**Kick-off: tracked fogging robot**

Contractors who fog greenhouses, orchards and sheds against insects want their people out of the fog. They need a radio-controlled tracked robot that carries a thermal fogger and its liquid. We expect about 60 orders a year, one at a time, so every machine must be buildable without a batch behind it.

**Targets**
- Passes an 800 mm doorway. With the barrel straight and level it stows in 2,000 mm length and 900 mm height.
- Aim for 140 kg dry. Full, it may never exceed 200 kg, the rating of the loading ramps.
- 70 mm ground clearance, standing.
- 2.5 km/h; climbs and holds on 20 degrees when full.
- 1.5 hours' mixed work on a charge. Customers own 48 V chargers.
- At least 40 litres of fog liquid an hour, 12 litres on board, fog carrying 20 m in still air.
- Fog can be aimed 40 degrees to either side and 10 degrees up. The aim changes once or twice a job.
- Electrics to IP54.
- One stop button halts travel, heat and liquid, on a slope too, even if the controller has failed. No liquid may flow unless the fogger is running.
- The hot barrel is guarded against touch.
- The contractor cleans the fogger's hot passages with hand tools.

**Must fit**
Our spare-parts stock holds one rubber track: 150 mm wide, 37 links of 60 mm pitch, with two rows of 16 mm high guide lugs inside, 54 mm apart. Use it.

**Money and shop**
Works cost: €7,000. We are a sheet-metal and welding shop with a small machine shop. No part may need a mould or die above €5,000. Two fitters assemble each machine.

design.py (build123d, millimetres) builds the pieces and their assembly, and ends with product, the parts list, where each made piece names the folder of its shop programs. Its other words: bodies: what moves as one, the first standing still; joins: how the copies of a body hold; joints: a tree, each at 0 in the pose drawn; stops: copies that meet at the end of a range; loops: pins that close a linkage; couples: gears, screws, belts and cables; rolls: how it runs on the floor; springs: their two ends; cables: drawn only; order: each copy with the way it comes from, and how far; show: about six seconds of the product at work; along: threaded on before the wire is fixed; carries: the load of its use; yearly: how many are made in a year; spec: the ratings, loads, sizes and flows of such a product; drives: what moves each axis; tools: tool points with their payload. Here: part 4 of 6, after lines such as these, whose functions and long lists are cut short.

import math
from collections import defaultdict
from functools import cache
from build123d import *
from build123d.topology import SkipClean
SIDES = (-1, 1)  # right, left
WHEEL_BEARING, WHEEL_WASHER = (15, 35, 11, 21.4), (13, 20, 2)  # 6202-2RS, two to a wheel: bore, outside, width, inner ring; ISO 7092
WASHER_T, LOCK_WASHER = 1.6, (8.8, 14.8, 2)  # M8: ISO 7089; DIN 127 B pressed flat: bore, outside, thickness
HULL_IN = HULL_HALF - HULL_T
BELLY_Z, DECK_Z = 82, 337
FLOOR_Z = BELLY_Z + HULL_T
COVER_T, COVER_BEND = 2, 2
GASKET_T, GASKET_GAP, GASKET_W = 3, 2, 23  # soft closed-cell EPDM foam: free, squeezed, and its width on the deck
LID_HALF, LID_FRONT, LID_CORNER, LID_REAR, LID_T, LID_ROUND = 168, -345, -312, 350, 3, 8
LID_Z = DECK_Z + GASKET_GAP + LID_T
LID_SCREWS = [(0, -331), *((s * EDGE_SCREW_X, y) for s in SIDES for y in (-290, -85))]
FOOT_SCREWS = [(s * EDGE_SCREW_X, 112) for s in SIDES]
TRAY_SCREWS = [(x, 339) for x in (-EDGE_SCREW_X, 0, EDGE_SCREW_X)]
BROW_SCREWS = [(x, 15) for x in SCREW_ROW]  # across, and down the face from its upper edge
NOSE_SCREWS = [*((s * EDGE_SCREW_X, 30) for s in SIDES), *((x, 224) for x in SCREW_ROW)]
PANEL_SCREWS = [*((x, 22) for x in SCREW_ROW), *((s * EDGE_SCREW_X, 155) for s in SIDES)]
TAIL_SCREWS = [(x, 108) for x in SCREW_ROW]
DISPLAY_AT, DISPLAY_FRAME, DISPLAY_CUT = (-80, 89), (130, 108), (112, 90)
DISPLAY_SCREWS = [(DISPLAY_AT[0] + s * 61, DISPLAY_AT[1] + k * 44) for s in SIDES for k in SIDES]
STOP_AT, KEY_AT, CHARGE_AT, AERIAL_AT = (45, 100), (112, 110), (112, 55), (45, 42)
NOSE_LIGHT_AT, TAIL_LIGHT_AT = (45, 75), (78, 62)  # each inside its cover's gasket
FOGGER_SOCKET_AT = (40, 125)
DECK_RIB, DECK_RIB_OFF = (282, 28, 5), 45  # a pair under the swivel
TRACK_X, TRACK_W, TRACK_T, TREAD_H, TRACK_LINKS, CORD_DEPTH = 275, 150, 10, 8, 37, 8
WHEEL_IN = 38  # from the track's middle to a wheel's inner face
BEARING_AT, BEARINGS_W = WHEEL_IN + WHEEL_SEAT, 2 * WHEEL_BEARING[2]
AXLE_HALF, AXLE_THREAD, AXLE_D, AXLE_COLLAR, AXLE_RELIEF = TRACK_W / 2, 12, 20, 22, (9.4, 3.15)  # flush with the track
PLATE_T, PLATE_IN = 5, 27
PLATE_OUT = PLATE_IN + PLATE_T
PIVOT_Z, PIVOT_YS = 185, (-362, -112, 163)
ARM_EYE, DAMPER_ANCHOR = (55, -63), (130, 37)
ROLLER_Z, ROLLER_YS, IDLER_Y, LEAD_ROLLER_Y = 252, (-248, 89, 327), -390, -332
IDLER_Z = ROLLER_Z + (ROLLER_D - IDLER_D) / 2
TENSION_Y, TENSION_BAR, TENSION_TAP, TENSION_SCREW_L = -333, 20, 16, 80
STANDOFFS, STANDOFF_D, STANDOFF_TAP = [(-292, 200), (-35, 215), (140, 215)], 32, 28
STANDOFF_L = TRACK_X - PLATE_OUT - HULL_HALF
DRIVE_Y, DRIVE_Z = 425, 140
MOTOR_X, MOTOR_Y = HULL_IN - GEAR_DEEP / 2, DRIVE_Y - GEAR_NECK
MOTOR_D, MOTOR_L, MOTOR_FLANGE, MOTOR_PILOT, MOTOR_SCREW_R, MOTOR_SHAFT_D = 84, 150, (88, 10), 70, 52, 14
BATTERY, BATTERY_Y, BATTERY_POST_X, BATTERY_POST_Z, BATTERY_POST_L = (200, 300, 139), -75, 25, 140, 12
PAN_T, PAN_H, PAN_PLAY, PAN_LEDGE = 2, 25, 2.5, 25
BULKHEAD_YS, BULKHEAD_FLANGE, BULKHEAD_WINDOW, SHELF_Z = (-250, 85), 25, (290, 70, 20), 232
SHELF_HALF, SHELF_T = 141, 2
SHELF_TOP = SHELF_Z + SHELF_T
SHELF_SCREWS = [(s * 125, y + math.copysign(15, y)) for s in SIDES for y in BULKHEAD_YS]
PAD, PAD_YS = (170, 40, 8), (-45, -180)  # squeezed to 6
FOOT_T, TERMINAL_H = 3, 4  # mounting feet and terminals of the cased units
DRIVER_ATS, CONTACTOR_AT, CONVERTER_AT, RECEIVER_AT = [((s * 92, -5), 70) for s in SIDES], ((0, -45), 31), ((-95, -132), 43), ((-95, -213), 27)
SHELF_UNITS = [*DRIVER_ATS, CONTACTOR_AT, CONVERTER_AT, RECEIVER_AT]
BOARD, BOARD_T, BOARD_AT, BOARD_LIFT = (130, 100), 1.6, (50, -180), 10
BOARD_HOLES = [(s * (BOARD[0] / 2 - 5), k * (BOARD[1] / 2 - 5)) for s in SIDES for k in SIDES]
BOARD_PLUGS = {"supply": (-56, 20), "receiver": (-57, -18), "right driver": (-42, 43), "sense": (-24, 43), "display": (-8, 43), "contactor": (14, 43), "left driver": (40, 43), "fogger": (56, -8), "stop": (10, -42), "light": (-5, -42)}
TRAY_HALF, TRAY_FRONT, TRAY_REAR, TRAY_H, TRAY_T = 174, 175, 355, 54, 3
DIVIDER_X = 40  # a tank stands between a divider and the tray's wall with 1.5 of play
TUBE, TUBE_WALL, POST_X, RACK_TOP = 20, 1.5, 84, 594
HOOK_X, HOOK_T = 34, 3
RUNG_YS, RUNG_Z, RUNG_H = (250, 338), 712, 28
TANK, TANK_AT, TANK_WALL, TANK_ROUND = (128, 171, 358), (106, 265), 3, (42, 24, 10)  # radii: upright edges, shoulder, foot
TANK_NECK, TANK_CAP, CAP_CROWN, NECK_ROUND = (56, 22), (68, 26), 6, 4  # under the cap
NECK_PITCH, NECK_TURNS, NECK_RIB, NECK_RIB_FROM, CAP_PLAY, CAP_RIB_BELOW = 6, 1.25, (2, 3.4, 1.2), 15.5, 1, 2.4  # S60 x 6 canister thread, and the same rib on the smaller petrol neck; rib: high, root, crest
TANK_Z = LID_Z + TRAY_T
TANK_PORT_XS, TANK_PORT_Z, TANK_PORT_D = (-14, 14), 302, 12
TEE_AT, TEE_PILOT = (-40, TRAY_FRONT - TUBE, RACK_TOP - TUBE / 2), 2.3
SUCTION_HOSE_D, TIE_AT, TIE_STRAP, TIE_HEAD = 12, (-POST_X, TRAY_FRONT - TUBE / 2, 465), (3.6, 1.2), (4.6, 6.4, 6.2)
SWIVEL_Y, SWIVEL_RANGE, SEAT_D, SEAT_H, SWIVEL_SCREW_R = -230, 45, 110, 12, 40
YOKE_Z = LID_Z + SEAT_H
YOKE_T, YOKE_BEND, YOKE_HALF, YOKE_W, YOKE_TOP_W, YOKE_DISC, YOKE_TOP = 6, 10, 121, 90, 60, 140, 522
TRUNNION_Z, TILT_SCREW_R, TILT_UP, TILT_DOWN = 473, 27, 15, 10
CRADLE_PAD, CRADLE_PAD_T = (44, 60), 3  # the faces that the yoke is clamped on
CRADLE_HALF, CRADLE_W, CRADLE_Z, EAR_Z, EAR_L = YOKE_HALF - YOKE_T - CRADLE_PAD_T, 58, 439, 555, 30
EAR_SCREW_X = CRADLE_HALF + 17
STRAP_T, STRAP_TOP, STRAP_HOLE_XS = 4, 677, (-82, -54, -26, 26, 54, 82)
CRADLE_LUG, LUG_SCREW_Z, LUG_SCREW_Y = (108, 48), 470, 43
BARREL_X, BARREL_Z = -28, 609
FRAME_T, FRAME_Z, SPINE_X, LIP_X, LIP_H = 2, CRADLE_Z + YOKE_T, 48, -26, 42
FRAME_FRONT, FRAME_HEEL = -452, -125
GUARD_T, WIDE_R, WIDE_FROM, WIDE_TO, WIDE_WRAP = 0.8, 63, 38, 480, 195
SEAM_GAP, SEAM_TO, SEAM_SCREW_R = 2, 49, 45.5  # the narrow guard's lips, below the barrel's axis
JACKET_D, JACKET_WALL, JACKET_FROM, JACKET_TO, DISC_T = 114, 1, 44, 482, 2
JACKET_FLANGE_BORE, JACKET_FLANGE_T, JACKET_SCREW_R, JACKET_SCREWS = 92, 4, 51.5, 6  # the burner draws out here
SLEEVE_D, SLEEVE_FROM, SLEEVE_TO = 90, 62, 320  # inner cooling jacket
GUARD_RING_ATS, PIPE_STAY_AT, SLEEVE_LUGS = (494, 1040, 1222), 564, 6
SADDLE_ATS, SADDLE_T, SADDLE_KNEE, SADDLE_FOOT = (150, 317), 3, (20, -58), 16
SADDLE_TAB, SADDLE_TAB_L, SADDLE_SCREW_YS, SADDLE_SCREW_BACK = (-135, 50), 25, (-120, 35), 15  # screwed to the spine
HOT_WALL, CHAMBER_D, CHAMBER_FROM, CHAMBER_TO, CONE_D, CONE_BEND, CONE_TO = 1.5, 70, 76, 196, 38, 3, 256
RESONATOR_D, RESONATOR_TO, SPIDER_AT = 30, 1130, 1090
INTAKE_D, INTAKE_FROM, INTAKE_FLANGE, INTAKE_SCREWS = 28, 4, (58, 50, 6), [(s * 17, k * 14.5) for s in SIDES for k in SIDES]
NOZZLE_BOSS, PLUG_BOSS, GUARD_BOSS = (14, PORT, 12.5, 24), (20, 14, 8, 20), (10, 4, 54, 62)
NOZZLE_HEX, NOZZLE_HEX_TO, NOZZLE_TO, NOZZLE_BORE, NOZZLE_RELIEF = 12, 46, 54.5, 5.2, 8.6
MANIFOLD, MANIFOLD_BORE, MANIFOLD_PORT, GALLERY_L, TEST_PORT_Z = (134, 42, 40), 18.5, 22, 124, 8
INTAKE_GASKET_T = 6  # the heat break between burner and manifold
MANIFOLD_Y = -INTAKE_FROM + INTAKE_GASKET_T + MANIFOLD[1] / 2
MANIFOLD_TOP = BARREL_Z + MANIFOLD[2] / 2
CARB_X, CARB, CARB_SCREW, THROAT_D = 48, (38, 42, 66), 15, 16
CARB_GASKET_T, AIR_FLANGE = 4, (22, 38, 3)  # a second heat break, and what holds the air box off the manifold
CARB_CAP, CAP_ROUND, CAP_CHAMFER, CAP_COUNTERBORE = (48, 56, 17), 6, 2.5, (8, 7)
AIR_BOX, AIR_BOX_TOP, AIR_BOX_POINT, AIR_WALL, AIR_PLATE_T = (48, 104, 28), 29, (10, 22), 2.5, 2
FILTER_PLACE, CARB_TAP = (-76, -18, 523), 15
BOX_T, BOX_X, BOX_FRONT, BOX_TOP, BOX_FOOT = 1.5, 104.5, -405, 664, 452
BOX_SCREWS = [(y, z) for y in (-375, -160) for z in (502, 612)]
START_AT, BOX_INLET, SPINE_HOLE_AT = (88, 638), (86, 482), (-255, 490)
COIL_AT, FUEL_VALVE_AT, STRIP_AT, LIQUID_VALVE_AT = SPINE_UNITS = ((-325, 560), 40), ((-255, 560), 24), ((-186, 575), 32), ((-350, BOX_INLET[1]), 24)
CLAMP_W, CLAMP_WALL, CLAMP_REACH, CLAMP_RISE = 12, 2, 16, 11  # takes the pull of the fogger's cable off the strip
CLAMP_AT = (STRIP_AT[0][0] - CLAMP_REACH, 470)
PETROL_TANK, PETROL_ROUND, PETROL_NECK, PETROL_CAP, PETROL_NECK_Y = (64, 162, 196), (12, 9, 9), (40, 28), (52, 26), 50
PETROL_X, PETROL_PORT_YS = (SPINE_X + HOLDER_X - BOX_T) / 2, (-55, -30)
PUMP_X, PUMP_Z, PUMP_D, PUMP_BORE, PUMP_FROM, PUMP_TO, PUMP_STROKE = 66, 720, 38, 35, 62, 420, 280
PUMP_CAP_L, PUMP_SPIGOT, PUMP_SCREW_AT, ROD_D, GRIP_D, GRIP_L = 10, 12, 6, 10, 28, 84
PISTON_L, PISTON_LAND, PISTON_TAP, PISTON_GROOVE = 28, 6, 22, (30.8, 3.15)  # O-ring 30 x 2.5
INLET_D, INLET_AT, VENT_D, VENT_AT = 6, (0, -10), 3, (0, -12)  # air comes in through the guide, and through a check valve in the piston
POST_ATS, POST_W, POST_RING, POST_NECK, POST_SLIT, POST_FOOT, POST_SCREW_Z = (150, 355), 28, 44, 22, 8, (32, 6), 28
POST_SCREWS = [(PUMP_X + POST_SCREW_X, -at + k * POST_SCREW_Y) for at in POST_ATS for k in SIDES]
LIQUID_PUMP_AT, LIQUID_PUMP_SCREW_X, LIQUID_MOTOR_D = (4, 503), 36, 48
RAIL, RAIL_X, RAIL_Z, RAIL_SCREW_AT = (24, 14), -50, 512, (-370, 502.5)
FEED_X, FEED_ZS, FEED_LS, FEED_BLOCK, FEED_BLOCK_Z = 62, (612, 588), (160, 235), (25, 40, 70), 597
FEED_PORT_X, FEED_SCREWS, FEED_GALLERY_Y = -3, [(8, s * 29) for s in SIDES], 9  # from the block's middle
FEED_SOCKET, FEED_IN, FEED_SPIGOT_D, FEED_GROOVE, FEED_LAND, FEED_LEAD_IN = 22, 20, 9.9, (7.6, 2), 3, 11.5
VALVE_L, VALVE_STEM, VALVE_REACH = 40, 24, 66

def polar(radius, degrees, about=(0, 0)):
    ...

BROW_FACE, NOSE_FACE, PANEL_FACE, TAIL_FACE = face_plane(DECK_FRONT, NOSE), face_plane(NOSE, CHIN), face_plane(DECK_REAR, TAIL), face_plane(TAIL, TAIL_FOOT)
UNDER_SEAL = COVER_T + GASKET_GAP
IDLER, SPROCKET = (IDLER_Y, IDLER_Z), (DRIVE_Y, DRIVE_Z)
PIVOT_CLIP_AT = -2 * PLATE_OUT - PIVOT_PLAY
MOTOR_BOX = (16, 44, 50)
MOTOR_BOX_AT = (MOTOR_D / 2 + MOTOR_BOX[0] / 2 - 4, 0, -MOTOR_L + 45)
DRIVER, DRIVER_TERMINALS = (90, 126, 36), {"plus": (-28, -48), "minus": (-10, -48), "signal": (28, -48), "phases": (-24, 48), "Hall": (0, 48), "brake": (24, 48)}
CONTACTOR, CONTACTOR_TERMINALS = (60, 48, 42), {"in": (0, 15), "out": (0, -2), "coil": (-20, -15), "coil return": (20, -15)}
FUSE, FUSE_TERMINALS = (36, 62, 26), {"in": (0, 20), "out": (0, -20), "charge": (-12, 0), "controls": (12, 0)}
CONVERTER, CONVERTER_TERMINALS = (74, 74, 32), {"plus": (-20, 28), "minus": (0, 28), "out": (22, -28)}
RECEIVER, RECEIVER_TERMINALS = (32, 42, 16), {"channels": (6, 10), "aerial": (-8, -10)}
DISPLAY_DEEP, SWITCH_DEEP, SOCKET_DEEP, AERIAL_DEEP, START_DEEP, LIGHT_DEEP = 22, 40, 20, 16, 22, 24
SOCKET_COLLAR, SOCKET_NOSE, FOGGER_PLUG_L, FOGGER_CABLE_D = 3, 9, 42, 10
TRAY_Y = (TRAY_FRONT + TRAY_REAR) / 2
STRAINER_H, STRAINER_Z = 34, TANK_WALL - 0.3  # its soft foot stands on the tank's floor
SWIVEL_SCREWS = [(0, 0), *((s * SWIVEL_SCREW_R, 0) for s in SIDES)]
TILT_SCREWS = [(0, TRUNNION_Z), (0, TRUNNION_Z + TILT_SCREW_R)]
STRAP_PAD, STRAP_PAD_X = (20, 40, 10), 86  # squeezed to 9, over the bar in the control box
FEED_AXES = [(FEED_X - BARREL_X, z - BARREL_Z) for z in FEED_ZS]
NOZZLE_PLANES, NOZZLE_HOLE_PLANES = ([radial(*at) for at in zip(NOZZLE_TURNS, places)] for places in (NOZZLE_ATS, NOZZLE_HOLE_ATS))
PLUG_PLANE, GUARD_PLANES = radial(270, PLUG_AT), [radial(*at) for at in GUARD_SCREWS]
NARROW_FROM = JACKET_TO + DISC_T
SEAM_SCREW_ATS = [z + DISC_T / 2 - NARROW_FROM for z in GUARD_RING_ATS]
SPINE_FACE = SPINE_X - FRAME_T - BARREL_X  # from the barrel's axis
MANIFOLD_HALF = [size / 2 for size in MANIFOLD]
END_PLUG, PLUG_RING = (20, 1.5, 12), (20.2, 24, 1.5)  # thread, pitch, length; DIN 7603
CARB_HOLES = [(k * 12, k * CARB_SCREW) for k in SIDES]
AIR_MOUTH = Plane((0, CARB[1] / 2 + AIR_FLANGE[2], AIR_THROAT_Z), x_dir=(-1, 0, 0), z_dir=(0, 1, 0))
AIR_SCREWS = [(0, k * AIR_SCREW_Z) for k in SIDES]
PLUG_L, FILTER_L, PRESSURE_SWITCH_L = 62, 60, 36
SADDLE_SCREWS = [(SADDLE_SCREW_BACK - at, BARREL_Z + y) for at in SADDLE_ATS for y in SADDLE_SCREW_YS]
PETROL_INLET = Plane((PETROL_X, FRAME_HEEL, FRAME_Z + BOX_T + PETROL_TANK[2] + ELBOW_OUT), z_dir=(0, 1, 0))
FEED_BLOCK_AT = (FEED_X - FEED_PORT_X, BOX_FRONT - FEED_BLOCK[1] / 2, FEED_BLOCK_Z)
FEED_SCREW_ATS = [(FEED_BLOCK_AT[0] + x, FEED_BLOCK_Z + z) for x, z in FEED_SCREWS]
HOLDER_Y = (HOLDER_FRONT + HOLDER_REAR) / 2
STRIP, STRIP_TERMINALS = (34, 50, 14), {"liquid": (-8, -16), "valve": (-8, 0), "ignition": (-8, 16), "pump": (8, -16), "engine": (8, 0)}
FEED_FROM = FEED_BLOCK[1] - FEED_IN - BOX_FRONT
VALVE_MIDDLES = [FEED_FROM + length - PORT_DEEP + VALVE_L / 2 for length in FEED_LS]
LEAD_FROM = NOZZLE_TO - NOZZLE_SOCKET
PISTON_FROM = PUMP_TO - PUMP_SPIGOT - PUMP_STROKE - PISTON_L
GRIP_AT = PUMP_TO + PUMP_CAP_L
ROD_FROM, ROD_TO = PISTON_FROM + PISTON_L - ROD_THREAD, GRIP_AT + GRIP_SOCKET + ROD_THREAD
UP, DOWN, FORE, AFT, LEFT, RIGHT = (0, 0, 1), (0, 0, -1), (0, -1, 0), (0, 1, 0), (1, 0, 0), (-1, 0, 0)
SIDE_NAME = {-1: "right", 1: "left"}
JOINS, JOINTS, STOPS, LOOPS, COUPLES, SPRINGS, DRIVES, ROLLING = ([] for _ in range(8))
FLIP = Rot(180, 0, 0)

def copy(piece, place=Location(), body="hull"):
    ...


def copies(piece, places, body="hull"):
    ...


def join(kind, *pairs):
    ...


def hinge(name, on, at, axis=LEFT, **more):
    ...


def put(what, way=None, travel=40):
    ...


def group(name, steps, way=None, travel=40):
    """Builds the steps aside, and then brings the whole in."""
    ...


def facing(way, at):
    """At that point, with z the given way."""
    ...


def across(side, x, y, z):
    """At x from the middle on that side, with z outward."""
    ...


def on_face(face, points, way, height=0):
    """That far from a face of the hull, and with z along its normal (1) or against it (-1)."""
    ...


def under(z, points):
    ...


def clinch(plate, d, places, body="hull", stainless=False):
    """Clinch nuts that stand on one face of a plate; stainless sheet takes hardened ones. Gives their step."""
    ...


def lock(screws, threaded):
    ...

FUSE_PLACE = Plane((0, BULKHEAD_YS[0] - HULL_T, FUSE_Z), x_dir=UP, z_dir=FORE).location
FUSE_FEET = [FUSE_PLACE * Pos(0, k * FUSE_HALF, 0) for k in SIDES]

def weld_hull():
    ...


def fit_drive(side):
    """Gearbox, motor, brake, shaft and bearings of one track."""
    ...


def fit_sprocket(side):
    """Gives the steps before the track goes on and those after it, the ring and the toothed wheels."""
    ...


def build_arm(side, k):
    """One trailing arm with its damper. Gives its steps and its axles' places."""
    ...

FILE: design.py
def build_suspension(side):
    """Side plates, arms, tensioner and wheels of one track, built on the bench. Gives the steps, those of the outer wheels, and the wheels with their joints."""
    name, out, inward = SIDE_NAME[side], (side, 0, 0), (-side, 0, 0)

    def at(dx, station, way=1):
        return across(side, TRACK_X + dx, *station) * (FLIP if way < 0 else Location())

    inner, outer = (copy(piece, Pos(side * (TRACK_X + s * (PLATE_IN + PLATE_T / 2)), 0, 0)) for piece, s in (("Inner plate", -1), ("Outer plate", 1)))
    standoffs = copies("Standoff", [at(-PLATE_OUT - STANDOFF_L / 2, station) for station in STANDOFFS])
    standoff_screws = copies("Cap screw M12x25", [at(-PLATE_IN, station) for station in STANDOFFS])
    anchors = [(y + DAMPER_ANCHOR[0], PIVOT_Z + DAMPER_ANCHOR[1]) for y in PIVOT_YS]
    anchor_pins = copies("Anchor pin", [at(0, station) for station in anchors])
    block = copy("Tension block", Pos(side * TRACK_X, TENSION_Y, IDLER_Z))
    tensioner = copy("Tension screw", facing(AFT, (side * TRACK_X, IDLER_Y + AXLE_COLLAR / 2 + TENSION_SCREW_L, IDLER_Z)))
    lock_nut = copy("Tension nut", facing(AFT, (side * TRACK_X, TENSION_Y + TENSION_BAR / 2, IDLER_Z)))
    plate_screws = {s: copies("Button screw M8x16", [at(s * PLATE_OUT, station, s) for station in (*anchors, (TENSION_Y, IDLER_Z))]) for s in SIDES}
    fixed = [IDLER, *((y, ROLLER_Z) for y in ROLLER_YS)]
    axles = copies("Roller axle", [at(0, station) for station in fixed])
    sleeves = {s: copies("Axle sleeve", [at(s * PLATE_OUT, station, s) for station in fixed]) for s in SIDES}
    pivots = copies("Pivot pin", [at(PLATE_OUT, (y, PIVOT_Z)) for y in PIVOT_YS])
    pivot_clips = copies("Pivot circlip", [at(PLATE_OUT + PIVOT_CLIP_AT - 0.05, (y, PIVOT_Z), -1) for y in PIVOT_YS])
    join("snap", *zip(pivot_clips, pivots))
    for k, threaded in enumerate((*anchor_pins, block)):
        lock([plate_screws[s][k] for s in SIDES], threaded)
    steps = [put(inner), put(standoffs, inward), put(standoff_screws, out), put(anchor_pins, out), put(axles, out, 80)]
    steps += [*group(f"{name} tensioner", [put(tensioner), put(lock_nut, FORE, 70), put(block, FORE, 70)], out), put(plate_screws[-1], inward, 20)]
    stations = [("hull", fixed[0], "Idler", "idler"), *(("hull", station, "Roller", f"top roller {k + 1}") for k, station in enumerate(fixed[1:]))]
    for k in range(len(PIVOT_YS)):
        arm_steps, carried = build_arm(side, k)
        steps += arm_steps
        stations += [(*station, *kind) for station, kind in zip(carried, (("Road wheel", f"road wheel {k + 1}"), ("Roller", "lead roller")))]
    steps += [put(outer, out, 70), put(plate_screws[1], out, 20), put(pivots, out, 80), put(pivot_clips, inward, 15)]
    wheels, rows = [], {}
    for s, row in ((-1, "inner"), (1, "outer")):
        way, discs, bearings, clips, washers, nuts = (s * side, 0, 0), [], ([], []), [], [], []
        for carrier, station, piece, title in stations:
            joint = f"{name} {row} {title}"
            seat = at(s * BEARING_AT, station, s)
            face = seat * Pos(0, 0, BEARINGS_W)
            discs.append(copy(piece, at(s * WHEEL_IN, station, s), joint))
            for rings, place in zip(bearings, (seat, seat * Pos(0, 0, WHEEL_BEARING[2]))):
                rings += [copy("Wheel bearing inner ring", place, carrier), copy("Wheel bearing outer ring", place, joint)]
                join("press", (rings[-1], discs[-1]))
            clips.append(copy("Wheel circlip", face, joint))
            washers.append(copy("Wheel washer", face, carrier))
            nuts.append(copy("Wheel nut", face * Pos(0, 0, WHEEL_WASHER[2]), carrier))
            join("snap", (clips[-1], discs[-1]))
            hinge(joint, carrier, tuple(seat.position))
            wheels.append((joint, discs[-1], s))
        fitted = [put(discs), *(put(rings, way, 35) for rings in bearings), put(clips, way, 15)]
        rows[s] = [put(sleeves[s], way, 55), *group(f"{name} {row} wheels", fitted, way, 50), put(washers, way, 25), put(nuts, way, 25)]
    hull_screws = copies("Cap screw M12x25", [across(side, HULL_IN, *station) * FLIP for station in STANDOFFS])
    for standoff, *screws in zip(standoffs, standoff_screws, hull_screws):
        lock(screws, standoff)
    return [*group(f"{name} suspension", steps + rows[-1], out, 200), {"put": hull_screws, "path": [(-side * 60, 0, 0), (0, 0, 70), (0, 55, 0), (0, 0, 150)]}], rows[1], wheels


def fit_track(side):
    """With the idler slacked off, the track slides on from the side; the sprocket's teeth and the outer wheels then shut it in."""
    suspension, outer_wheels, wheels = build_suspension(side)
    hub, teeth, ring, toothed = fit_sprocket(side)
    track = copy("Track", Pos(side * TRACK_X, 0, 0))
    COUPLES.extend({"follows": joint, "drive": f"{SIDE_NAME[side]} track", "between": [disc, toothed[s > 0]], "belt": track} for joint, disc, s in wheels)
    ROLLING.append([f"{SIDE_NAME[side]} track", ring])
    return [*suspension, *hub, put(track, (side, 0, 0), 180), *teeth, *outer_wheels]


def fit_electrics():
    battery, shelf = copy("Battery", Location((0, BATTERY_Y, FLOOR_Z + PAN_T), (0, 0, 180))), copy("Shelf", Pos(0, 0, SHELF_Z))
    pads = copies("Battery pad", [Pos(0, y, SHELF_Z) for y in PAD_YS])
    names = ("Motor driver", "Motor driver", "Contactor", "Converter", "Receiver")
    units = [copy(name, Pos(*at, SHELF_TOP)) for name, (at, _) in zip(names, SHELF_UNITS)]
    feet = [(x, y + k * half) for (x, y), half in SHELF_UNITS for k in SIDES]
    unit_screws = copies("Button screw M4x8", [Pos(*at, SHELF_TOP + FOOT_T) for at in feet])
    holes = [Pos(*BOARD_AT, SHELF_TOP) * Pos(*hole) for hole in BOARD_HOLES]
    spacers, board = copies("Board standoff", holes), copy("Control board", Pos(*BOARD_AT, SHELF_TOP + BOARD_LIFT))
    board_screws = copies("Button screw M3x6", [hole * Pos(0, 0, BOARD_LIFT + BOARD_T) for hole in holes])
    screws = copies("Button screw M5x8", [Pos(*at, SHELF_TOP) for at in SHELF_SCREWS])
    join("glue", *((pad, shelf) for pad in pads))  # self-adhesive
    nuts = [clinch(shelf, 4, under(SHELF_Z, feet)), clinch(shelf, 3, [hole * Pos(0, 0, -SHELF_T) * FLIP for hole in holes])]
    steps = [put(shelf), *nuts, put(pads, DOWN, 20), put(units, UP), put(unit_screws, UP), put(spacers, UP), put(board, UP), put(board_screws, UP)]
    fuses = [put(copy("Fuse block", FUSE_PLACE), FORE, 170), put(copies("Button screw M4x8", [at * Pos(0, 0, FOOT_T) for at in FUSE_FEET]), FORE, 170)]
    return [*fuses, put(battery, UP, 280), *group("shelf", steps, UP, 130), put(screws, UP, 120)]


FOGGER_SOCKET = Pos(*FOGGER_SOCKET_AT, LID_Z)
FOGGER_PLUG = FOGGER_SOCKET * Pos(0, 0, SOCKET_COLLAR + SOCKET_NOSE)


def close_hull():
    """The covers' screws have a sealing patch on their threads, which also locks them."""
    brow, nose, panel, tail = -BROW_FACE.z_dir, -NOSE_FACE.z_dir, PANEL_FACE.z_dir, TAIL_FACE.z_dir
    gaskets = copy("Nose gasket", NOSE_FACE.location * Pos(0, 0, UNDER_SEAL - GASKET_T)), copy("Tail gasket", PANEL_FACE.location * Pos(0, 0, -UNDER_SEAL)), copy("Deck gasket", Pos(0, 0, DECK_Z))
    join("glue", *zip(gaskets, ("Bow-1", "Stern-1", "Left side-1")))  # self-adhesive
    behind, front_at = Pos(0, 0, -COVER_T) * FLIP, on_face(NOSE_FACE, [NOSE_LIGHT_AT], -1)[0]
    front = [put(copy("Nose cover")), put(copy("Warning light", front_at), nose, 60), put(copy("Switch nut", front_at * behind), -nose, 50)]
    steps = [put(gaskets[0], nose), *group("nose cover", front, FORE, 80)]
    steps += [put(copies("Button screw M5x8", on_face(BROW_FACE, BROW_SCREWS, -1)), brow), put(copies("Button screw M5x10", on_face(NOSE_FACE, NOSE_SCREWS, -1)), nose)]
    display_at, stop_at, key_at, charge_at, aerial_at, light_at = on_face(PANEL_FACE, (DISPLAY_AT, STOP_AT, KEY_AT, CHARGE_AT, AERIAL_AT, TAIL_LIGHT_AT), 1)
    display = copy("Display", display_at), copy("Display glass", display_at)
    join("glue", display)  # as sold
    tail_cover = copy("Tail cover")
    cover = [put(tail_cover), clinch(tail_cover, 3, on_face(PANEL_FACE, DISPLAY_SCREWS, -1, COVER_T)), put(display, panel), put(copies("Button screw M3x10", on_face(PANEL_FACE, DISPLAY_SCREWS, 1, 5)), panel)]
    cover += [put([copy("Stop switch", stop_at), copy("Stop button", stop_at)], panel, 60), put([copy("Key switch", key_at), copy("Charge socket", charge_at), copy("Aerial", aerial_at), copy("Warning light", light_at)], panel, 60)]
    cover += [put([*copies("Switch nut", [stop_at * behind, key_at * behind, light_at * behind]), copy("Socket nut", charge_at * behind), copy("Aerial nut", aerial_at * behind)], -panel, 50)]
    steps += [put(gaskets[1], panel), *group("tail cover", cover, panel, 80)]
    steps += [put(copies("Button screw M5x10", on_face(PANEL_FACE, PANEL_SCREWS, 1)), panel), put(copies("Button screw M5x8", on_face(TAIL_FACE, TAIL_SCREWS, 1)), tail)]
    lid, seat = copy("Deck cover", Pos(0, 0, LID_Z - LID_T)), copy("Swivel seat", Pos(0, SWIVEL_Y, LID_Z))
    ribs = copies("Deck rib", [Pos(0, SWIVEL_Y + k * DECK_RIB_OFF, LID_Z - LID_T) for k in SIDES])
    join("weld", *((part, lid) for part in (seat, *ribs)))
    socket = [put(copy("Fogger socket", FOGGER_SOCKET), UP), put(copy("Socket nut", FOGGER_SOCKET * Pos(0, 0, -LID_T) * FLIP), DOWN)]
    deck = [put(lid), put(seat, UP), put(ribs, DOWN), *socket]
    return [*steps, put(gaskets[2], UP), *group("deck cover", deck, UP), put(copies("Button screw M5x10", [Pos(*at, LID_Z) for at in LID_SCREWS]), UP)]


def screw_on(name, piece, tank, body, rim):
    """A filler cap that unscrews. Gives its step."""
    cap = copy(piece, rim, name)
    JOINTS.append({"name": name, "type": "screw", "on": body, "moves": name, "at": tuple(rim.position), "axis": UP, "pitch": NECK_PITCH, "range": [0, 360 * NECK_TURNS + 30], "comes_out": True, "holds_by": [cap, tank]})
    STOPS.append({"joint": name, "at": 0, "between": [cap, tank]})
    return {**put(cap, UP, 24), "lead": NECK_PITCH, "at": tuple(rim.position)}


def fit_rack():
    tube_y = TRAY_FRONT - TUBE / 2
    tray, feet = copy("Tank tray", Pos(0, 0, LID_Z)), copies("Tray foot", [Pos(x, TRAY_FRONT, LID_Z) for x, _ in FOOT_SCREWS])
    posts = copies("Rack post", [Location((s * POST_X, tube_y, LID_Z), (0, 0, 180 * (s < 0))) for s in SIDES])
    bar = copy("Rack bar", Pos(0, tube_y, RACK_TOP - TUBE / 2))
    hooks, rungs = copies("Hook plate", [Pos(s * HOOK_X, 0, 0) for s in SIDES]), copies("Rack rung", [Pos(0, y, RUNG_Z) for y in RUNG_YS])
    dividers = copies("Tray divider", [Pos(s * DIVIDER_X, TRAY_Y, TANK_Z) for s in SIDES])
    join("weld", *((tray, part) for part in feet + posts + dividers), *((bar, part) for part in posts + hooks), *((hook, rung) for hook in hooks for rung in rungs))
    tee_at = Location(TEE_AT, (90, 0, 0))
    rack = [put(tray), put(dividers, UP, 60), put(feet + posts, FORE), put(bar, UP), put(hooks, UP), put(rungs, UP), put(copy("Hose tee", tee_at), FORE), put(copy("Tapping screw", tee_at * Pos(0, 0, 3)), FORE)]
    steps = [*group("rack", rack, UP), put(copies("Button screw M5x12", [Pos(*at, LID_Z + COVER_T) for at in FOOT_SCREWS]), UP), put(copies("Button screw M5x14", [Pos(*at, TANK_Z) for at in TRAY_SCREWS]), UP, TRAY_H + 20)]
    tie = copy("Cable tie", Pos(TIE_AT))
    join("tie", (tie, posts[0]))
    steps.append({"put": [tie], "in_place": "tied"})
    for side in SIDES:
        at = Pos(side * TANK_AT[0], TANK_AT[1], TANK_Z)
        tank = copy("Tank", at)
        cap = screw_on(f"{SIDE_NAME[side]} tank cap", "Tank cap", tank, "hull", at * Pos(0, 0, TANK[2] + TANK_NECK[1]))
        elbows = copies("Tank elbow", [at * Location((x, -TANK[1] / 2, TANK_PORT_Z), (90, 0, 0)) for x in TANK_PORT_XS])
        strainer = copy("Strainer", at * Pos(0, 0, STRAINER_Z))
        join("snap", *((elbow, tank) for elbow in elbows))
        join("rests", (tank, tray), (strainer, tank))  # the strainer also hangs on its hose
        steps += group(f"{SIDE_NAME[side]} tank", [put(tank), put(elbows, FORE), put(strainer, UP, 400), cap], UP, 420)
    return steps


def clamp_screws(screw, seats, way, body="hull"):
    """M8 screws on a plain and a spring washer each. Gives the steps, the plain washers and the screws."""
    stack = [copies(piece, [seat * Pos(0, 0, z) for seat in seats], body) for piece, z in (("Washer M8", 0), ("Lock washer", WASHER_T), (screw, WASHER_T + LOCK_WASHER[2]))]
    return [put(parts, way) for parts in stack], stack[0], stack[2]


def fit_yoke():
    axis = Pos(0, SWIVEL_Y, 0)
    yoke, cradle, lug = copy("Yoke", axis, "swivel"), copy("Cradle", axis, "elevation"), copy("Cradle lug", Pos(LIP_X, SWIVEL_Y, FRAME_Z), "elevation")
    clamping, washers, screws = clamp_screws("Cap screw M8x20", [axis * Pos(*at, YOKE_Z + YOKE_T) for at in SWIVEL_SCREWS], UP)
    pads = copies("Cradle pad", [axis * Pos(s * (CRADLE_HALF + CRADLE_PAD_T / 2), 0, 0) for s in SIDES], "elevation")
    join("weld", *((part, cradle) for part in (lug, *pads)))
    steps = [put(yoke, UP), *clamping, *group("cradle", [put(cradle), put(lug, UP), put(pads[0], RIGHT), put(pads[1], LEFT)], UP, 100)]
    for side in SIDES:
        seats = [across(side, YOKE_HALF, SWIVEL_Y, z) for _, z in TILT_SCREWS]
        clamping, tilt_washers, tilt_screws = clamp_screws("Cap screw M8x18", seats, (side, 0, 0), "elevation")
        steps += clamping
    hinge("swivel", "hull", (0, SWIVEL_Y, YOKE_Z), UP, range=[-SWIVEL_RANGE, SWIVEL_RANGE], holds_by=[washers[1], yoke])
    hinge("elevation", "swivel", (0, SWIVEL_Y, TRUNNION_Z), RIGHT, range=[-TILT_DOWN, TILT_UP], holds_by=[tilt_washers[1], yoke])
    STOPS.extend({"joint": "swivel", "at": s * SWIVEL_RANGE, "between": [screws[1], yoke]} for s in SIDES)
    STOPS.extend({"joint": "elevation", "at": end, "between": [tilt_screws[1], yoke]} for end in (-TILT_DOWN, TILT_UP))
    return steps


BARREL, HAND_PUMP = Location((BARREL_X, 0, BARREL_Z), (90, 0, 0)), Location((PUMP_X, 0, PUMP_Z), (90, 0, 0))
MANIFOLD_AT = Pos(BARREL_X, MANIFOLD_Y, BARREL_Z)
CARB_ATS = [Pos(BARREL_X + s * CARB_X, MANIFOLD_Y, MANIFOLD_TOP + CARB_GASKET_T) for s in SIDES]
FILTER_AT, PRESSURE_SWITCH = Pos(FILTER_PLACE), MANIFOLD_AT * Pos(0, 0, -MANIFOLD_HALF[2]) * FLIP
SPARK_PLUG = BARREL * PLUG_PLANE.location * Pos(0, 0, PLUG_BOSS[3])
PETROL_AT = Pos(PETROL_X, HOLDER_Y, FRAME_Z + BOX_T)
PETROL_STRAINER = PETROL_AT * Pos(0, PETROL_NECK_Y, STRAINER_Z)
OUTLET_VALVE = HAND_PUMP * Pos(0, 0, PUMP_FROM - PUMP_CAP_L) * FLIP
PETROL_PORTS = [PETROL_AT * Location((0, y, PETROL_TANK[2]), (0, 0, turn)) for y, turn in zip(PETROL_PORT_YS, (180, 0))]
LIQUID_PUMP = Location((LIQUID_PUMP_AT[0], FRAME_FRONT - FRAME_T, LIQUID_PUMP_AT[1]), (90, 0, 0))
COIL_PLACE, FUEL_VALVE_PLACE, STRIP_PLACE, LIQUID_VALVE_PLACE = SPINE_PLACES = [Plane((SPINE_X, *at), x_dir=AFT, z_dir=LEFT).location for at, _ in SPINE_UNITS]
FEED_INLET = Pos(FEED_BLOCK_AT) * Pos(FEED_PORT_X, FEED_GALLERY_Y, -FEED_BLOCK[2] / 2) * FLIP
VALVE_ATS = [BARREL * Pos(*axis, middle) for axis, middle in zip(FEED_AXES, VALVE_MIDDLES)]


def aimed(piece, place=Location()):
    """A copy that moves with the barrel."""
    return copy(piece, place, "elevation")


def along(z):
    return BARREL * Pos(0, 0, z)


def outward(plane):
    return (BARREL * plane.location).z_axis.direction


def weld_burner():
    """TIG. Gives the steps and the intake flange."""
    chamber, cone, resonator, intake = (aimed(piece, BARREL) for piece in ("Chamber", "Chamber cone", "Resonator", "Intake pipe"))
    head, spider = aimed("Chamber head", along(CHAMBER_FROM - DISC_T)), aimed("Spider", along(SPIDER_AT))
    bosses, plug_boss = [aimed("Nozzle boss", BARREL * plane.location) for plane in NOZZLE_PLANES], aimed("Plug boss", BARREL * PLUG_PLANE.location)
    cap, flange = aimed("Jacket cap", along(JACKET_FROM - JACKET_FLANGE_T - DISC_T)), aimed("Intake flange", along(INTAKE_FROM))
    join("weld", (cone, chamber), (resonator, cone), (head, chamber), *((part, intake) for part in (head, cap, plug_boss, flange)), *((part, resonator) for part in (spider, *bosses)))
    steps = [put(chamber), put(cone, FORE), put(resonator, FORE), put(head, AFT), put(intake, AFT), *(put(boss, outward(plane)) for boss, plane in zip(bosses, NOZZLE_PLANES))]
    return [*steps, put(spider, FORE, 60), put(cap, AFT, 60), put(plug_boss, DOWN), put(flange, AFT)], flange


def weld_jacket():
    """TIG. Gives the steps, the jacket's flange and the guard rings."""
    muzzle, sleeve, jacket = (aimed(piece, BARREL) for piece in ("Muzzle tube", "Cooling sleeve", "Jacket"))
    step, air, rings = aimed("Sleeve ring", along(SLEEVE_TO)), aimed("Air ring", along(JACKET_TO)), [aimed("Guard ring", along(z)) for z in GUARD_RING_ATS]
    flange, bosses = aimed("Jacket flange", along(JACKET_FROM - JACKET_FLANGE_T)), [aimed("Guard boss", BARREL * plane.location) for plane in GUARD_PLANES]
    saddles = [aimed("Saddle", along(z)) for z in SADDLE_ATS]
    join("weld", (sleeve, step), *((part, muzzle) for part in (step, air, *rings)), *((part, jacket) for part in (air, flange, *saddles, *bosses)))
    steps = [put(muzzle), put(step, AFT), put(sleeve, AFT), put(air, FORE, 760), put(rings, FORE, 760), put(jacket, AFT, 450), put(flange, AFT)]
    for name, saddle, z in (("front", saddles[1], SADDLE_ATS[1]), ("rear", saddles[0], SADDLE_ATS[0])):
        nuts = clinch(saddle, 5, [along(z) * facing(RIGHT, (SPINE_FACE - SADDLE_T, y, -SADDLE_SCREW_BACK)) for y in SADDLE_SCREW_YS], "elevation", stainless=True)
        steps += group(f"{name} saddle", [put(saddle), nuts], AFT, z)
    return [*steps, *(put(boss, outward(plane), 20) for boss, plane in zip(bosses, GUARD_PLANES))], flange, rings


def build_engine():
    """With its nozzles and six screws out, the burner draws out rearward to be decoked. The guards are plated loose. Gives the steps and the intake flange."""
    (steps, jacket_flange, rings), (burner, flange) = weld_jacket(), weld_burner()
    cap_at = along(JACKET_FROM - JACKET_FLANGE_T - DISC_T)
    steps += [*group("burner", burner, AFT, 1120), put([aimed("Button screw M4x8", cap_at * Pos(*polar(JACKET_SCREW_R, 360 * k / JACKET_SCREWS)) * FLIP) for k in range(JACKET_SCREWS)], AFT, 50)]
    guard, stay = aimed("Narrow guard", along(NARROW_FROM)), aimed("Pipe stay", along(PIPE_STAY_AT))
    join("weld", (stay, guard))
    join("clamp", *((guard, ring) for ring in rings))  # it slips on the rings as the muzzle tube grows
    steps += group("narrow guard", [put(guard), put(stay, LEFT)], FORE, 760)
    for piece, side in (("Button screw M3x10", 1), ("Lock nut M3", -1)):
        steps.append(put([aimed(piece, along(NARROW_FROM) * facing((side, 0, 0), (side * (SEAM_GAP / 2 + GUARD_T), -SEAM_SCREW_R, z))) for z in SEAM_SCREW_ATS], (side, 0, 0), 40))
    steps.append(put(aimed("Wide guard", BARREL), FORE, 1220))
    steps += [put(aimed("Button screw M4x8", BARREL * plane.location * Pos(0, 0, WIDE_R)), outward(plane), 20) for plane in GUARD_PLANES]
    steps += [put(aimed("Nozzle", BARREL * plane.location), outward(plane)) for plane in NOZZLE_PLANES]
    return [*steps, put(aimed("Spark plug", SPARK_PLUG), DOWN, 60)], flange


def build_carburettors(flange):
    x, y, z = MANIFOLD_HALF
    mouth, manifold = MANIFOLD_AT * facing(LEFT, (x, 0, 0)), aimed("Manifold", MANIFOLD_AT)
    steps = [put(manifold), put(aimed("Plug ring", mouth), LEFT), put(aimed("End plug", mouth * Pos(0, 0, PLUG_RING[2])), LEFT)]
    switch, blank = aimed("Pressure switch", PRESSURE_SWITCH), aimed("Button screw M5x8", MANIFOLD_AT * facing(FORE, (-CARB_X, -y, TEST_PORT_Z)))
    lock([switch, blank], manifold)
    steps += [put(switch, DOWN), put(blank, FORE)]
    throats = [at * AIR_MOUTH.location for at in CARB_ATS]
    for at in CARB_ATS:
        steps += [put(aimed("Carburettor gasket", at * Pos(0, 0, -CARB_GASKET_T)), UP), put([aimed("Carburettor", at), aimed("Primer bulb", at)], UP)]
    steps += [put([aimed("Carburettor cap", at * Pos(0, 0, CARB[2])) for at in CARB_ATS], UP)]
    steps += [put([aimed("Cap screw M4x90", at * Pos(*hole, CARB[2] + CARB_CAP[2] - CAP_COUNTERBORE[1])) for at in CARB_ATS for hole in CARB_HOLES], UP, 100)]
    steps += [put([aimed("Air box plate", at) for at in throats], AFT), put([aimed("Air box", at * Pos(0, 0, AIR_PLATE_T)) for at in throats], AFT)]
    steps += [put([aimed("Cap screw M4x40", at * Pos(*hole, AIR_PLATE_T + AIR_BOX[2])) for at in throats for hole in AIR_SCREWS], AFT, 50)]
    screws = [aimed("Cap screw M6x55", MANIFOLD_AT * facing(AFT, (sx, y, sz))) for sx, sz in INTAKE_SCREWS]  # stainless, which carries little heat past the gasket
    lock(screws, flange)  # a grade for 230 C
    hinge("fuel filter", "elevation", tuple((FILTER_AT * Pos(0, 0, FILTER_L)).position), range=[-5, 5], slack=True)  # it dangles in its hoses
    return [put(aimed("Intake gasket", along(INTAKE_FROM - INTAKE_GASKET_T)), AFT, 80), *group("carburettors", steps, AFT, 90), put(screws, AFT, 70), put(copy("Fuel filter", FILTER_AT, "fuel filter"), RIGHT, 60)]


def build_control_box():
    start_at = facing(FORE, (START_AT[0], BOX_FRONT, START_AT[1]))
    start = aimed("Start switch", start_at), aimed("Start button", start_at)
    join("press", start)  # as sold, the button slides in its switch and is captive
    box, bar = aimed("Control box"), aimed("Post bar", Pos(0, 0, BOX_TOP - BOX_T))
    join("weld", (bar, box))
    grommets = aimed("Hose grommet", facing(FORE, (BOX_INLET[0], BOX_FRONT, BOX_INLET[1]))), aimed("Small grommet", PETROL_INLET.location)
    join("snap", *((grommet, box) for grommet in grommets))
    steps = [put(box), put(bar, RIGHT, 70), put(grommets[0], FORE, 20), put(grommets[1], AFT, 20), put(start, FORE), put(aimed("Start nut", start_at * Pos(0, 0, -BOX_T) * FLIP), AFT, 30)]
    return [*steps, clinch(box, 4, [facing(AFT, (x, BOX_FRONT + BOX_T, z)) for x, z in FEED_SCREW_ATS], "elevation", stainless=True)]


def fit_feed_lines():
    """Each line goes sideways into its nozzle and the stay; the block is then pushed on both from the rear."""
    steps, pieces = [], (("Short feed pipe", "Upper lead pipe"), ("Long feed pipe", "Lower lead pipe"))
    for k, (at, axis, plane, (feed_piece, lead_piece)) in enumerate(zip(VALVE_ATS, FEED_AXES, NOZZLE_PLANES, pieces)):
        name, start, nozzle = f"valve {k + 1}", BARREL * Pos(*axis, FEED_FROM), BARREL * plane.location
        tube, ring = aimed(feed_piece, start), aimed("Feed ring", start * Pos(0, 0, FEED_LAND + FEED_GROOVE[1] / 2))
        body, lever, fitting = aimed("Valve body", at), copy("Valve lever", at, name), aimed("Pipe fitting", at * Pos(0, 0, VALVE_L / 2))
        lead, nut = aimed(lead_piece, nozzle * Pos(0, 0, LEAD_FROM)), aimed("Nozzle nut", nozzle * Pos(0, 0, NOZZLE_TO))
        lock([tube, fitting], body)
        join("crimp", (fitting, lead), (nut, lead))  # the ferrules are swaged on the pipe
        hinge(name, "elevation", tuple(at.position), LEFT if k else RIGHT, range=[0, 90], holds_by=[lever, body])
        line = [put(tube), put(ring, AFT, 20), put([body, lever], FORE, 20), put(fitting, FORE, 20), put(lead, FORE, 20), put(nut, -outward(plane), 20)]
        steps += group(f"feed line {k + 1}", line, outward(plane), 60)
    block, inlet = aimed("Feed block", Pos(FEED_BLOCK_AT)), aimed("Hose tail", FEED_INLET)
    lock([inlet], block)
    return [*steps, {"group": "feed block", "steps": [put(block), put(inlet, DOWN, 20)]}, {"put": ["@feed block"], "path": [(0, FEED_IN + 4, 0), (60, 0, 0)]}]


def build_fogger():
    frame, plate = aimed("Fogger frame"), aimed("Pump plate", Pos(0, FRAME_FRONT, 0))
    rail, stay, holder = aimed("Frame rail"), aimed("Rail stay", Pos(0, FRAME_HEEL - 10, 0)), aimed("Tank holder")
    clamp_at = Plane((SPINE_X, *CLAMP_AT), x_dir=AFT, z_dir=LEFT).location
    feet = [clamp_at, *(at * Pos(0, k * half, 0) for at, (_, half) in zip(SPINE_PLACES, SPINE_UNITS) for k in SIDES)]
    pump_feet, behind = [LIQUID_PUMP * Pos(s * LIQUID_PUMP_SCREW_X, 0, 0) for s in SIDES], Pos(0, 0, -FRAME_T) * FLIP
    engine, flange = build_engine()
    join("weld", (plate, frame), (stay, frame), (rail, stay), (rail, plate), (holder, frame))  # and plated, before the engine goes in
    steps = [put(frame), clinch(frame, 6, [facing(LEFT, (LIP_X + FRAME_T, SWIVEL_Y + s * LUG_SCREW_Y, LUG_SCREW_Z)) for s in SIDES], "elevation", stainless=True)]
    steps += [clinch(frame, 5, [facing(RIGHT, (SPINE_X - FRAME_T, *at)) for at in BOX_SCREWS], "elevation", stainless=True), clinch(frame, 4, [at * behind for at in feet], "elevation", stainless=True)]
    steps += [*group("pump plate", [put(plate), clinch(plate, 4, [at * behind for at in pump_feet], "elevation", stainless=True)], FORE), put(stay, RIGHT), put(rail, UP), put(holder, LEFT)]
    stud, nut = aimed("Button screw M3x10", facing(RIGHT, (RAIL_X, *RAIL_SCREW_AT))), aimed("Lock nut M3", facing(LEFT, (RAIL_X + FRAME_T, *RAIL_SCREW_AT)))
    steps += [put(stud, RIGHT, 20), {"put": [nut], "path": [(40, 0, 0), (0, 0, 240)]}]
    steps += [*group("engine", engine, UP, 240), put([aimed("Button screw M5x8", facing(LEFT, (SPINE_X, *at))) for at in SADDLE_SCREWS], LEFT, 80)]
    steps += [*fit_feed_lines(), *build_carburettors(flange)]
    steps += [put(aimed("Liquid pump", LIQUID_PUMP), FORE, 120), put([aimed("Button screw M4x10", at * Pos(0, 0, 6)) for at in pump_feet], FORE, 80)]
    grommet = aimed("Spine grommet", facing(LEFT, (SPINE_X, *SPINE_HOLE_AT)))
    join("snap", (grommet, frame))
    steps += [put(grommet, LEFT, 80), put([aimed(*unit) for unit in zip(("Ignition unit", "Fuel valve", "Terminal strip", "Liquid valve"), SPINE_PLACES)], LEFT, 80)]
    steps += [put(aimed("Cable clamp", clamp_at), LEFT, 80), put([aimed("Button screw M4x8", at * Pos(0, 0, FOOT_T)) for at in feet], LEFT, 80)]
    steps += [put([aimed("Box standoff", facing(LEFT, (SPINE_X, *at))) for at in BOX_SCREWS], LEFT), *group("control box", build_control_box(), LEFT, 90)]
    steps += [put([aimed("Button screw M5x10", facing(LEFT, (BOX_X, *at))) for at in BOX_SCREWS], LEFT)]
    steps += [put([aimed("Cap screw M4x45", facing(FORE, (x, BOX_FRONT - FEED_BLOCK[1], z))) for x, z in FEED_SCREW_ATS], FORE, 55)]
    tank, elbows, strainer = aimed("Petrol tank", PETROL_AT), [aimed("Petrol elbow", at) for at in PETROL_PORTS], aimed("Petrol strainer", PETROL_STRAINER)
    join("snap", *((elbow, tank) for elbow in elbows))
    join("rests", (tank, holder), (strainer, tank))
    cap = screw_on("petrol cap", "Petrol cap", tank, "elevation", PETROL_AT * Pos(0, PETROL_NECK_Y, PETROL_TANK[2] + PETROL_NECK[1]))
    return steps + group("petrol tank", [put(tank), put(elbows, UP), put(strainer, UP, 240), cap], UP, 280)

def build_hand_pump():
    def at(z):
        return HAND_PUMP * Pos(0, 0, z)

    barrel, foot, guide = aimed("Pump barrel", HAND_PUMP), aimed("Pump foot", at(PUMP_FROM) * FLIP), aimed("Pump guide", at(PUMP_TO))
    piston, rod, grip = (copy(piece, at(z), "hand pump") for piece, z in (("Pump piston", PISTON_FROM), ("Pump rod", (ROD_FROM + ROD_TO) / 2), ("Pump grip", GRIP_AT)))
    ring = copy("Piston ring", at(PISTON_FROM + PISTON_LAND + PISTON_GROOVE[1] / 2), "hand pump")
    posts = [aimed("Pump post", at(z)) for z in POST_ATS]
    inlet, outlet = copy("Inlet valve", at(PISTON_FROM) * Pos(*INLET_AT), "hand pump"), aimed("Outlet valve", OUTLET_VALVE)
    join("solder", (foot, barrel))
    join("press", (inlet, piston))
    lock([outlet], foot)
    join("clamp", *((post, barrel) for post in posts))
    JOINTS.append({"name": "hand pump", "type": "slide", "on": "elevation", "moves": "hand pump", "at": tuple(at(PUMP_TO).position), "axis": FORE, "range": [0, PUMP_STROKE], "holds_by": [ring, barrel]})
    STOPS.extend([{"joint": "hand pump", "at": 0, "between": [grip, guide]}, {"joint": "hand pump", "at": PUMP_STROKE, "between": [piston, guide]}])
    steps = [put(barrel), put(foot, AFT), put(outlet, AFT), put(posts, FORE, 300)]
    steps += [put([aimed("Cap screw M4x20", at(z) * facing(LEFT, (POST_NECK / 2, -POST_SCREW_Z, 0))) for z in POST_ATS], LEFT)]
    steps += [*group("plunger", [put(piston), put(inlet, AFT, 20), put(ring, AFT, 20), put(rod, FORE)], FORE, 340), put(guide, FORE, 60)]
    steps += [put(aimed("Button screw M3x6", at(PUMP_TO - PUMP_SCREW_AT) * facing((s, 0, 0), (s * PUMP_D / 2, 0, 0))), (s, 0, 0), 20) for s in SIDES]
    screws = [aimed("Button screw M4x12", Pos(*hole, BOX_TOP + POST_FOOT[1])) for hole in POST_SCREWS]
    return [*group("hand pump", [*steps, put(grip, FORE)], UP), put(screws, UP, 90)]


def mount_fogger():
    """The fogger is wired on the bench, with its cable and plug."""
    steps = group("fogger", build_fogger(), UP, 150)
    screws = [aimed("Cap screw M6x12", facing(RIGHT, (LIP_X - YOKE_T, SWIVEL_Y + s * LUG_SCREW_Y, LUG_SCREW_Z))) for s in SIDES]
    for k, screw in enumerate(screws, 1):
        lock([screw], f"Hard clinch nut M6-{k}")
    steps.append(put(screws, RIGHT, 20))
    strap, pad = aimed("Strap", Pos(0, SWIVEL_Y, 0)), aimed("Strap pad", Pos(STRAP_PAD_X, SWIVEL_Y, STRAP_TOP - STRAP_T))
    join("glue", (pad, strap))  # self-adhesive
    ears = [(s * EAR_SCREW_X, SWIVEL_Y) for s in SIDES]
    steps += [*group("strap", [put(strap), put(pad, DOWN, 20)], UP, 140), put([aimed("Button screw M6x20", Pos(*at, EAR_Z + STRAP_T)) for at in ears], UP)]
    steps.append(put(copies("Strap nut", under(EAR_Z - YOKE_T, ears), "elevation"), DOWN, 14))
    return [*steps, *build_hand_pump(), put(copy("Fogger plug", FOGGER_PLUG), UP, 20)]


ORDER = weld_hull()
for side_ in SIDES:
    ORDER += fit_drive(side_) + fit_track(side_)
ORDER += fit_electrics() + close_hull() + fit_rack() + fit_yoke() + mount_fogger()


# ================================================================ cables and hoses
# Rails
#   48 V, 80 A fuse: battery > fuse > contactor > both drivers (10 and 6 mm2; 35 A peak each).
#   48 V, 10 A fuse: charge socket > battery (1.5 mm2).
#   48 V, 5 A fuse: key switch > converter, and the board's sense lead (0.75 mm2); key switch > second stop contact > both brakes (0.4 A each) and the tail light.
#   12 V, 10 A: converter > control board. The board makes 5 V for itself and the receiver, and feeds the display and, while the contactor is closed, the nose light.
#   12 V safe rail, 5 A: board > first stop contact > board. It feeds the contactor's coil (0.4 A) and, through one six-core cable and its plug,
#     the ignition (1 A), the fuel valve (0.4 A), and the liquid pump (2.5 A) with the liquid valve (0.5 A). The board switches each on its low side.
#   12 V, 4 A fuse on the board: safe rail > liquid pump and liquid valve. A stalled pump opens it.
# Each driver feeds its motor's phases (3 x 4 mm2), reads its Hall sensors and switches its brake's return.
# The board gives each driver speed, direction and enable, reads the receiver, the battery's voltage and the safe rail, and writes the display.
# The stop button needs no controller: it sets the brakes, takes the enable away through a gate, drops the contactor, and cuts petrol, spark and liquid.
# The pressure switch lies in series with liquid pump and liquid valve, so liquid flows only while the burner runs, and cannot siphon.
# The spark returns through burner, jacket and frame to the ignition unit's earthed foot.
# Each hose is clipped on its tail; clips, the plugs inside the hull and the tees where two hoses share a tail are left out
CABLES = []
BEND_DIAMETERS = 3.2


def run(body, d, corners):
    """Stations along straights through the corners, each corner rounded."""
    points = [Vector(*corner) for corner in corners]
    ways = [(b - a).normalized() for a, b in zip(points, points[1:])]
    stations = [(points[0], ways[0])]
    for corner, before, after in zip(points[1:], ways, ways[1:]):
        reach = BEND_DIAMETERS * d * math.tan(math.radians(before.get_angle(after)) / 2)
        stations += [(corner - before * reach, before), (corner + after * reach, after)]
    return [[body, tuple(at), tuple(way)] for at, way in (*stations, (points[-1], ways[-1]))]


def cable(d, finish, fixed=(), moving=(), ends_on=None):
    """Through corners on the hull, and on through corners on the fogger; the last may lie on another body."""
    through = [station for body, corners in (("hull", fixed), ("elevation", moving)) if corners for station in run(body, d, corners)]
    through[-1][0] = ends_on or through[-1][0]
    CABLES.append({"d": d, "finish": finish, "through": through})


def over(z, terminal):
    """Corners that rise from a terminal to that height."""
    return [terminal, (*terminal[:2], z)]


def arch(z, start, end, *between):
    return [*over(z, start), *((*at, z) for at in between), *over(z, end)[::-1]]


def on_shelf(at, size, terminals):
    return {name: (at[0][0] + x, at[0][1] + y, SHELF_TOP + size[2] + TERMINAL_H) for name, (x, y) in terminals.items()}


def beside(terminal, dx=0, dy=0):
    return (terminal[0] + dx, terminal[1] + dy, terminal[2])


def into_panel(at, deep, dx=0, dy=0):
    """Corners that enter a fitting of the tail panel from behind."""
    return [tuple(PANEL_FACE.from_local_coords((at[0] + dx, at[1] + dy, -depth))) for depth in (deep + 16, deep)]


def end_of(place, *at):
    return tuple((place * Pos(*at)).position)


def wire_hull():
    red, black, grey = "red rubber", "black rubber", "grey rubber"
    fuse, contactor = {name: end_of(FUSE_PLACE, *at, FUSE[2] + TERMINAL_H) for name, at in FUSE_TERMINALS.items()}, on_shelf(CONTACTOR_AT, CONTACTOR, CONTACTOR_TERMINALS)
    converter, receiver = on_shelf(CONVERTER_AT, CONVERTER, CONVERTER_TERMINALS), on_shelf(RECEIVER_AT, RECEIVER, RECEIVER_TERMINALS)
    drivers = {side: on_shelf(at, DRIVER, DRIVER_TERMINALS) for side, at in zip(SIDES, DRIVER_ATS)}
    plug = {name: (BOARD_AT[0] + x, BOARD_AT[1] + y, SHELF_TOP + BOARD_LIFT + BOARD_T) for name, (x, y) in BOARD_PLUGS.items()}
    plus, minus = ((s * BATTERY_POST_X, BATTERY_Y - BATTERY[1] / 2 - BATTERY_POST_L, BATTERY_POST_Z) for s in SIDES)
    cable(7, red, [plus, beside(plus, dy=-72), beside(fuse["in"], dy=-26), fuse["in"]])
    cable(7, red, [fuse["out"], beside(fuse["out"], dy=-26), (20, -309, 304), (0, -100, 304), *over(304, contactor["in"])[::-1]])
    for side, driver in drivers.items():
        motor_x, box_top = side * MOTOR_X, DRIVE_Z + MOTOR_BOX_AT[0] + MOTOR_BOX[0] / 2
        post, brake = (minus[0], minus[1], minus[2] + 3 * side), (motor_x, MOTOR_Y - MOTOR_L - 20, DRIVE_Z + 39.6)
        lane, low = (82, 152) if side > 0 else (-70, 116)
        cable(5.5, red, arch(300, beside(contactor["out"], 3 * side), driver["plus"], (driver["plus"][0] - side * 27, -36)))
        cable(5.5, black, [post, beside(post, dy=-28), (post[0] + side * 22, -292, low), (lane, -292, low), (lane, -292, 302), (lane, -90, 302), *over(302, driver["minus"])[::-1]])
        cable(9, black, arch(306, driver["phases"], (motor_x - 14, 262, box_top)))
        cable(5, grey, arch(294, driver["Hall"], (motor_x + 2, 240, box_top)))
        cable(3, black, arch(288, driver["brake"], beside(brake, 14)))
        cable(3, red, [*over(205, beside(brake, -side * 14, -8)), (side * 80, 215, 205), (STOP_AT[0] + 3 * side, 325, 205), *into_panel(STOP_AT, SWITCH_DEEP, 3 * side, 6)])
        cable(4, grey, arch(288, plug[f"{SIDE_NAME[side]} driver"], driver["signal"]))
    cable(3, red, [fuse["controls"], beside(fuse["controls"], dy=-14), (0, -297, 244), (128, -250, 244), (146, -200, 244), (146, 130, 244), (100, 180, 226), (90, 310, 226), *into_panel(KEY_AT, SWITCH_DEEP, -4, -3)])
    cable(3, red, [*over(330, converter["plus"]), (-30, -20, 330), (-30, 250, 330), (70, 300, 250), (116, 335, 225), *into_panel(KEY_AT, SWITCH_DEEP, 4, -3)])
    cable(3, red, [*into_panel(KEY_AT, SWITCH_DEEP, 0, 5)[::-1], *into_panel(STOP_AT, SWITCH_DEEP, 6)])
    cable(3, black, arch(288, converter["minus"], beside(drivers[-1]["minus"], 3, -3)))
    cable(6, black, arch(292, converter["out"], plug["supply"]))
    cable(4, grey, arch(272, receiver["channels"], plug["receiver"]))
    cable(3, red, arch(312, plug["sense"], beside(converter["plus"], dy=-4)))
    cable(5, red, [*over(298, plug["stop"]), (52, -176, 298), (52, -140, 322), (52, -110, 322), (18, -20, 322), (18, 290, 322), (42, 345, 240), *into_panel(STOP_AT, SWITCH_DEEP, -3, -4)])
    cable(3, red, arch(314, beside(plug["contactor"], -2), contactor["coil"]))
    cable(3, black, arch(294, beside(plug["contactor"], 2), contactor["coil return"]))
    cable(4, grey, [*over(329, plug["display"]), (0, -30, 329), (0, 130, 329), (-10, 200, 280), (-80, 340, 247), *into_panel(DISPLAY_AT, DISPLAY_DEEP)])
    cable(2, black, [*over(282, receiver["aerial"]), (-50, -190, 282), (-42, -135, 325), (-42, 280, 325), (45, 330, 285), *into_panel(AERIAL_AT, AERIAL_DEEP)])
    cable(3, black, [*over(272, plug["light"]), *(tuple(NOSE_FACE.from_local_coords((*NOSE_LIGHT_AT, depth))) for depth in (LIGHT_DEEP + 16, LIGHT_DEEP))])
    cable(3, red, [*into_panel(TAIL_LIGHT_AT, LIGHT_DEEP, -3)[::-1], *into_panel(STOP_AT, SWITCH_DEEP, 4, -6)])
    cable(3, black, [*into_panel(TAIL_LIGHT_AT, LIGHT_DEEP, 3)[::-1], *into_panel(CHARGE_AT, SOCKET_DEEP, 0, 6)])
    start = beside(minus, 6)
    cable(3, red, [fuse["charge"], beside(fuse["charge"], dy=-14), (60, -275, 165), (118, -275, 165), (118, 110, 165), (56, 150, 215), (60, 215, 266), (CHARGE_AT[0] - 4, 341, 262), *into_panel(CHARGE_AT, SOCKET_DEEP, -4)])
    cable(3, black, [start, beside(start, dy=-22), (112, start[1] - 22, start[2]), (112, 110, start[2]), (62, 150, 200), (66, 215, 258), (CHARGE_AT[0] + 4, 329, 262), *into_panel(CHARGE_AT, SOCKET_DEEP, 4)])
    strip_x, strip_y = SPINE_X + CLAMP_RISE, STRIP_AT[0][0]
    socket, top = end_of(FOGGER_SOCKET, 0, 0, -SOCKET_DEEP), end_of(FOGGER_PLUG, 0, 0, FOGGER_PLUG_L)
    cable(FOGGER_CABLE_D, black, [*over(311, plug["fogger"]), (100, -110, 311), (36, -85, 311), (36, 0, 311), (socket[0], 60, 286), *over(286, socket)[::-1]])
    cable(FOGGER_CABLE_D, black, [*over(430, top), (84, 84, 430)], [(20, -130, 400), (strip_x, strip_y, 400), (strip_x, strip_y, STRIP_AT[0][1] - STRIP[1] / 2)])


def off_spine(place, size, terminal, x):
    """Corners that leave a terminal in the control box, out to x."""
    start = tuple((place * Pos(*terminal, size[2] + TERMINAL_H)).position)
    return [start, (x, *start[1:])]
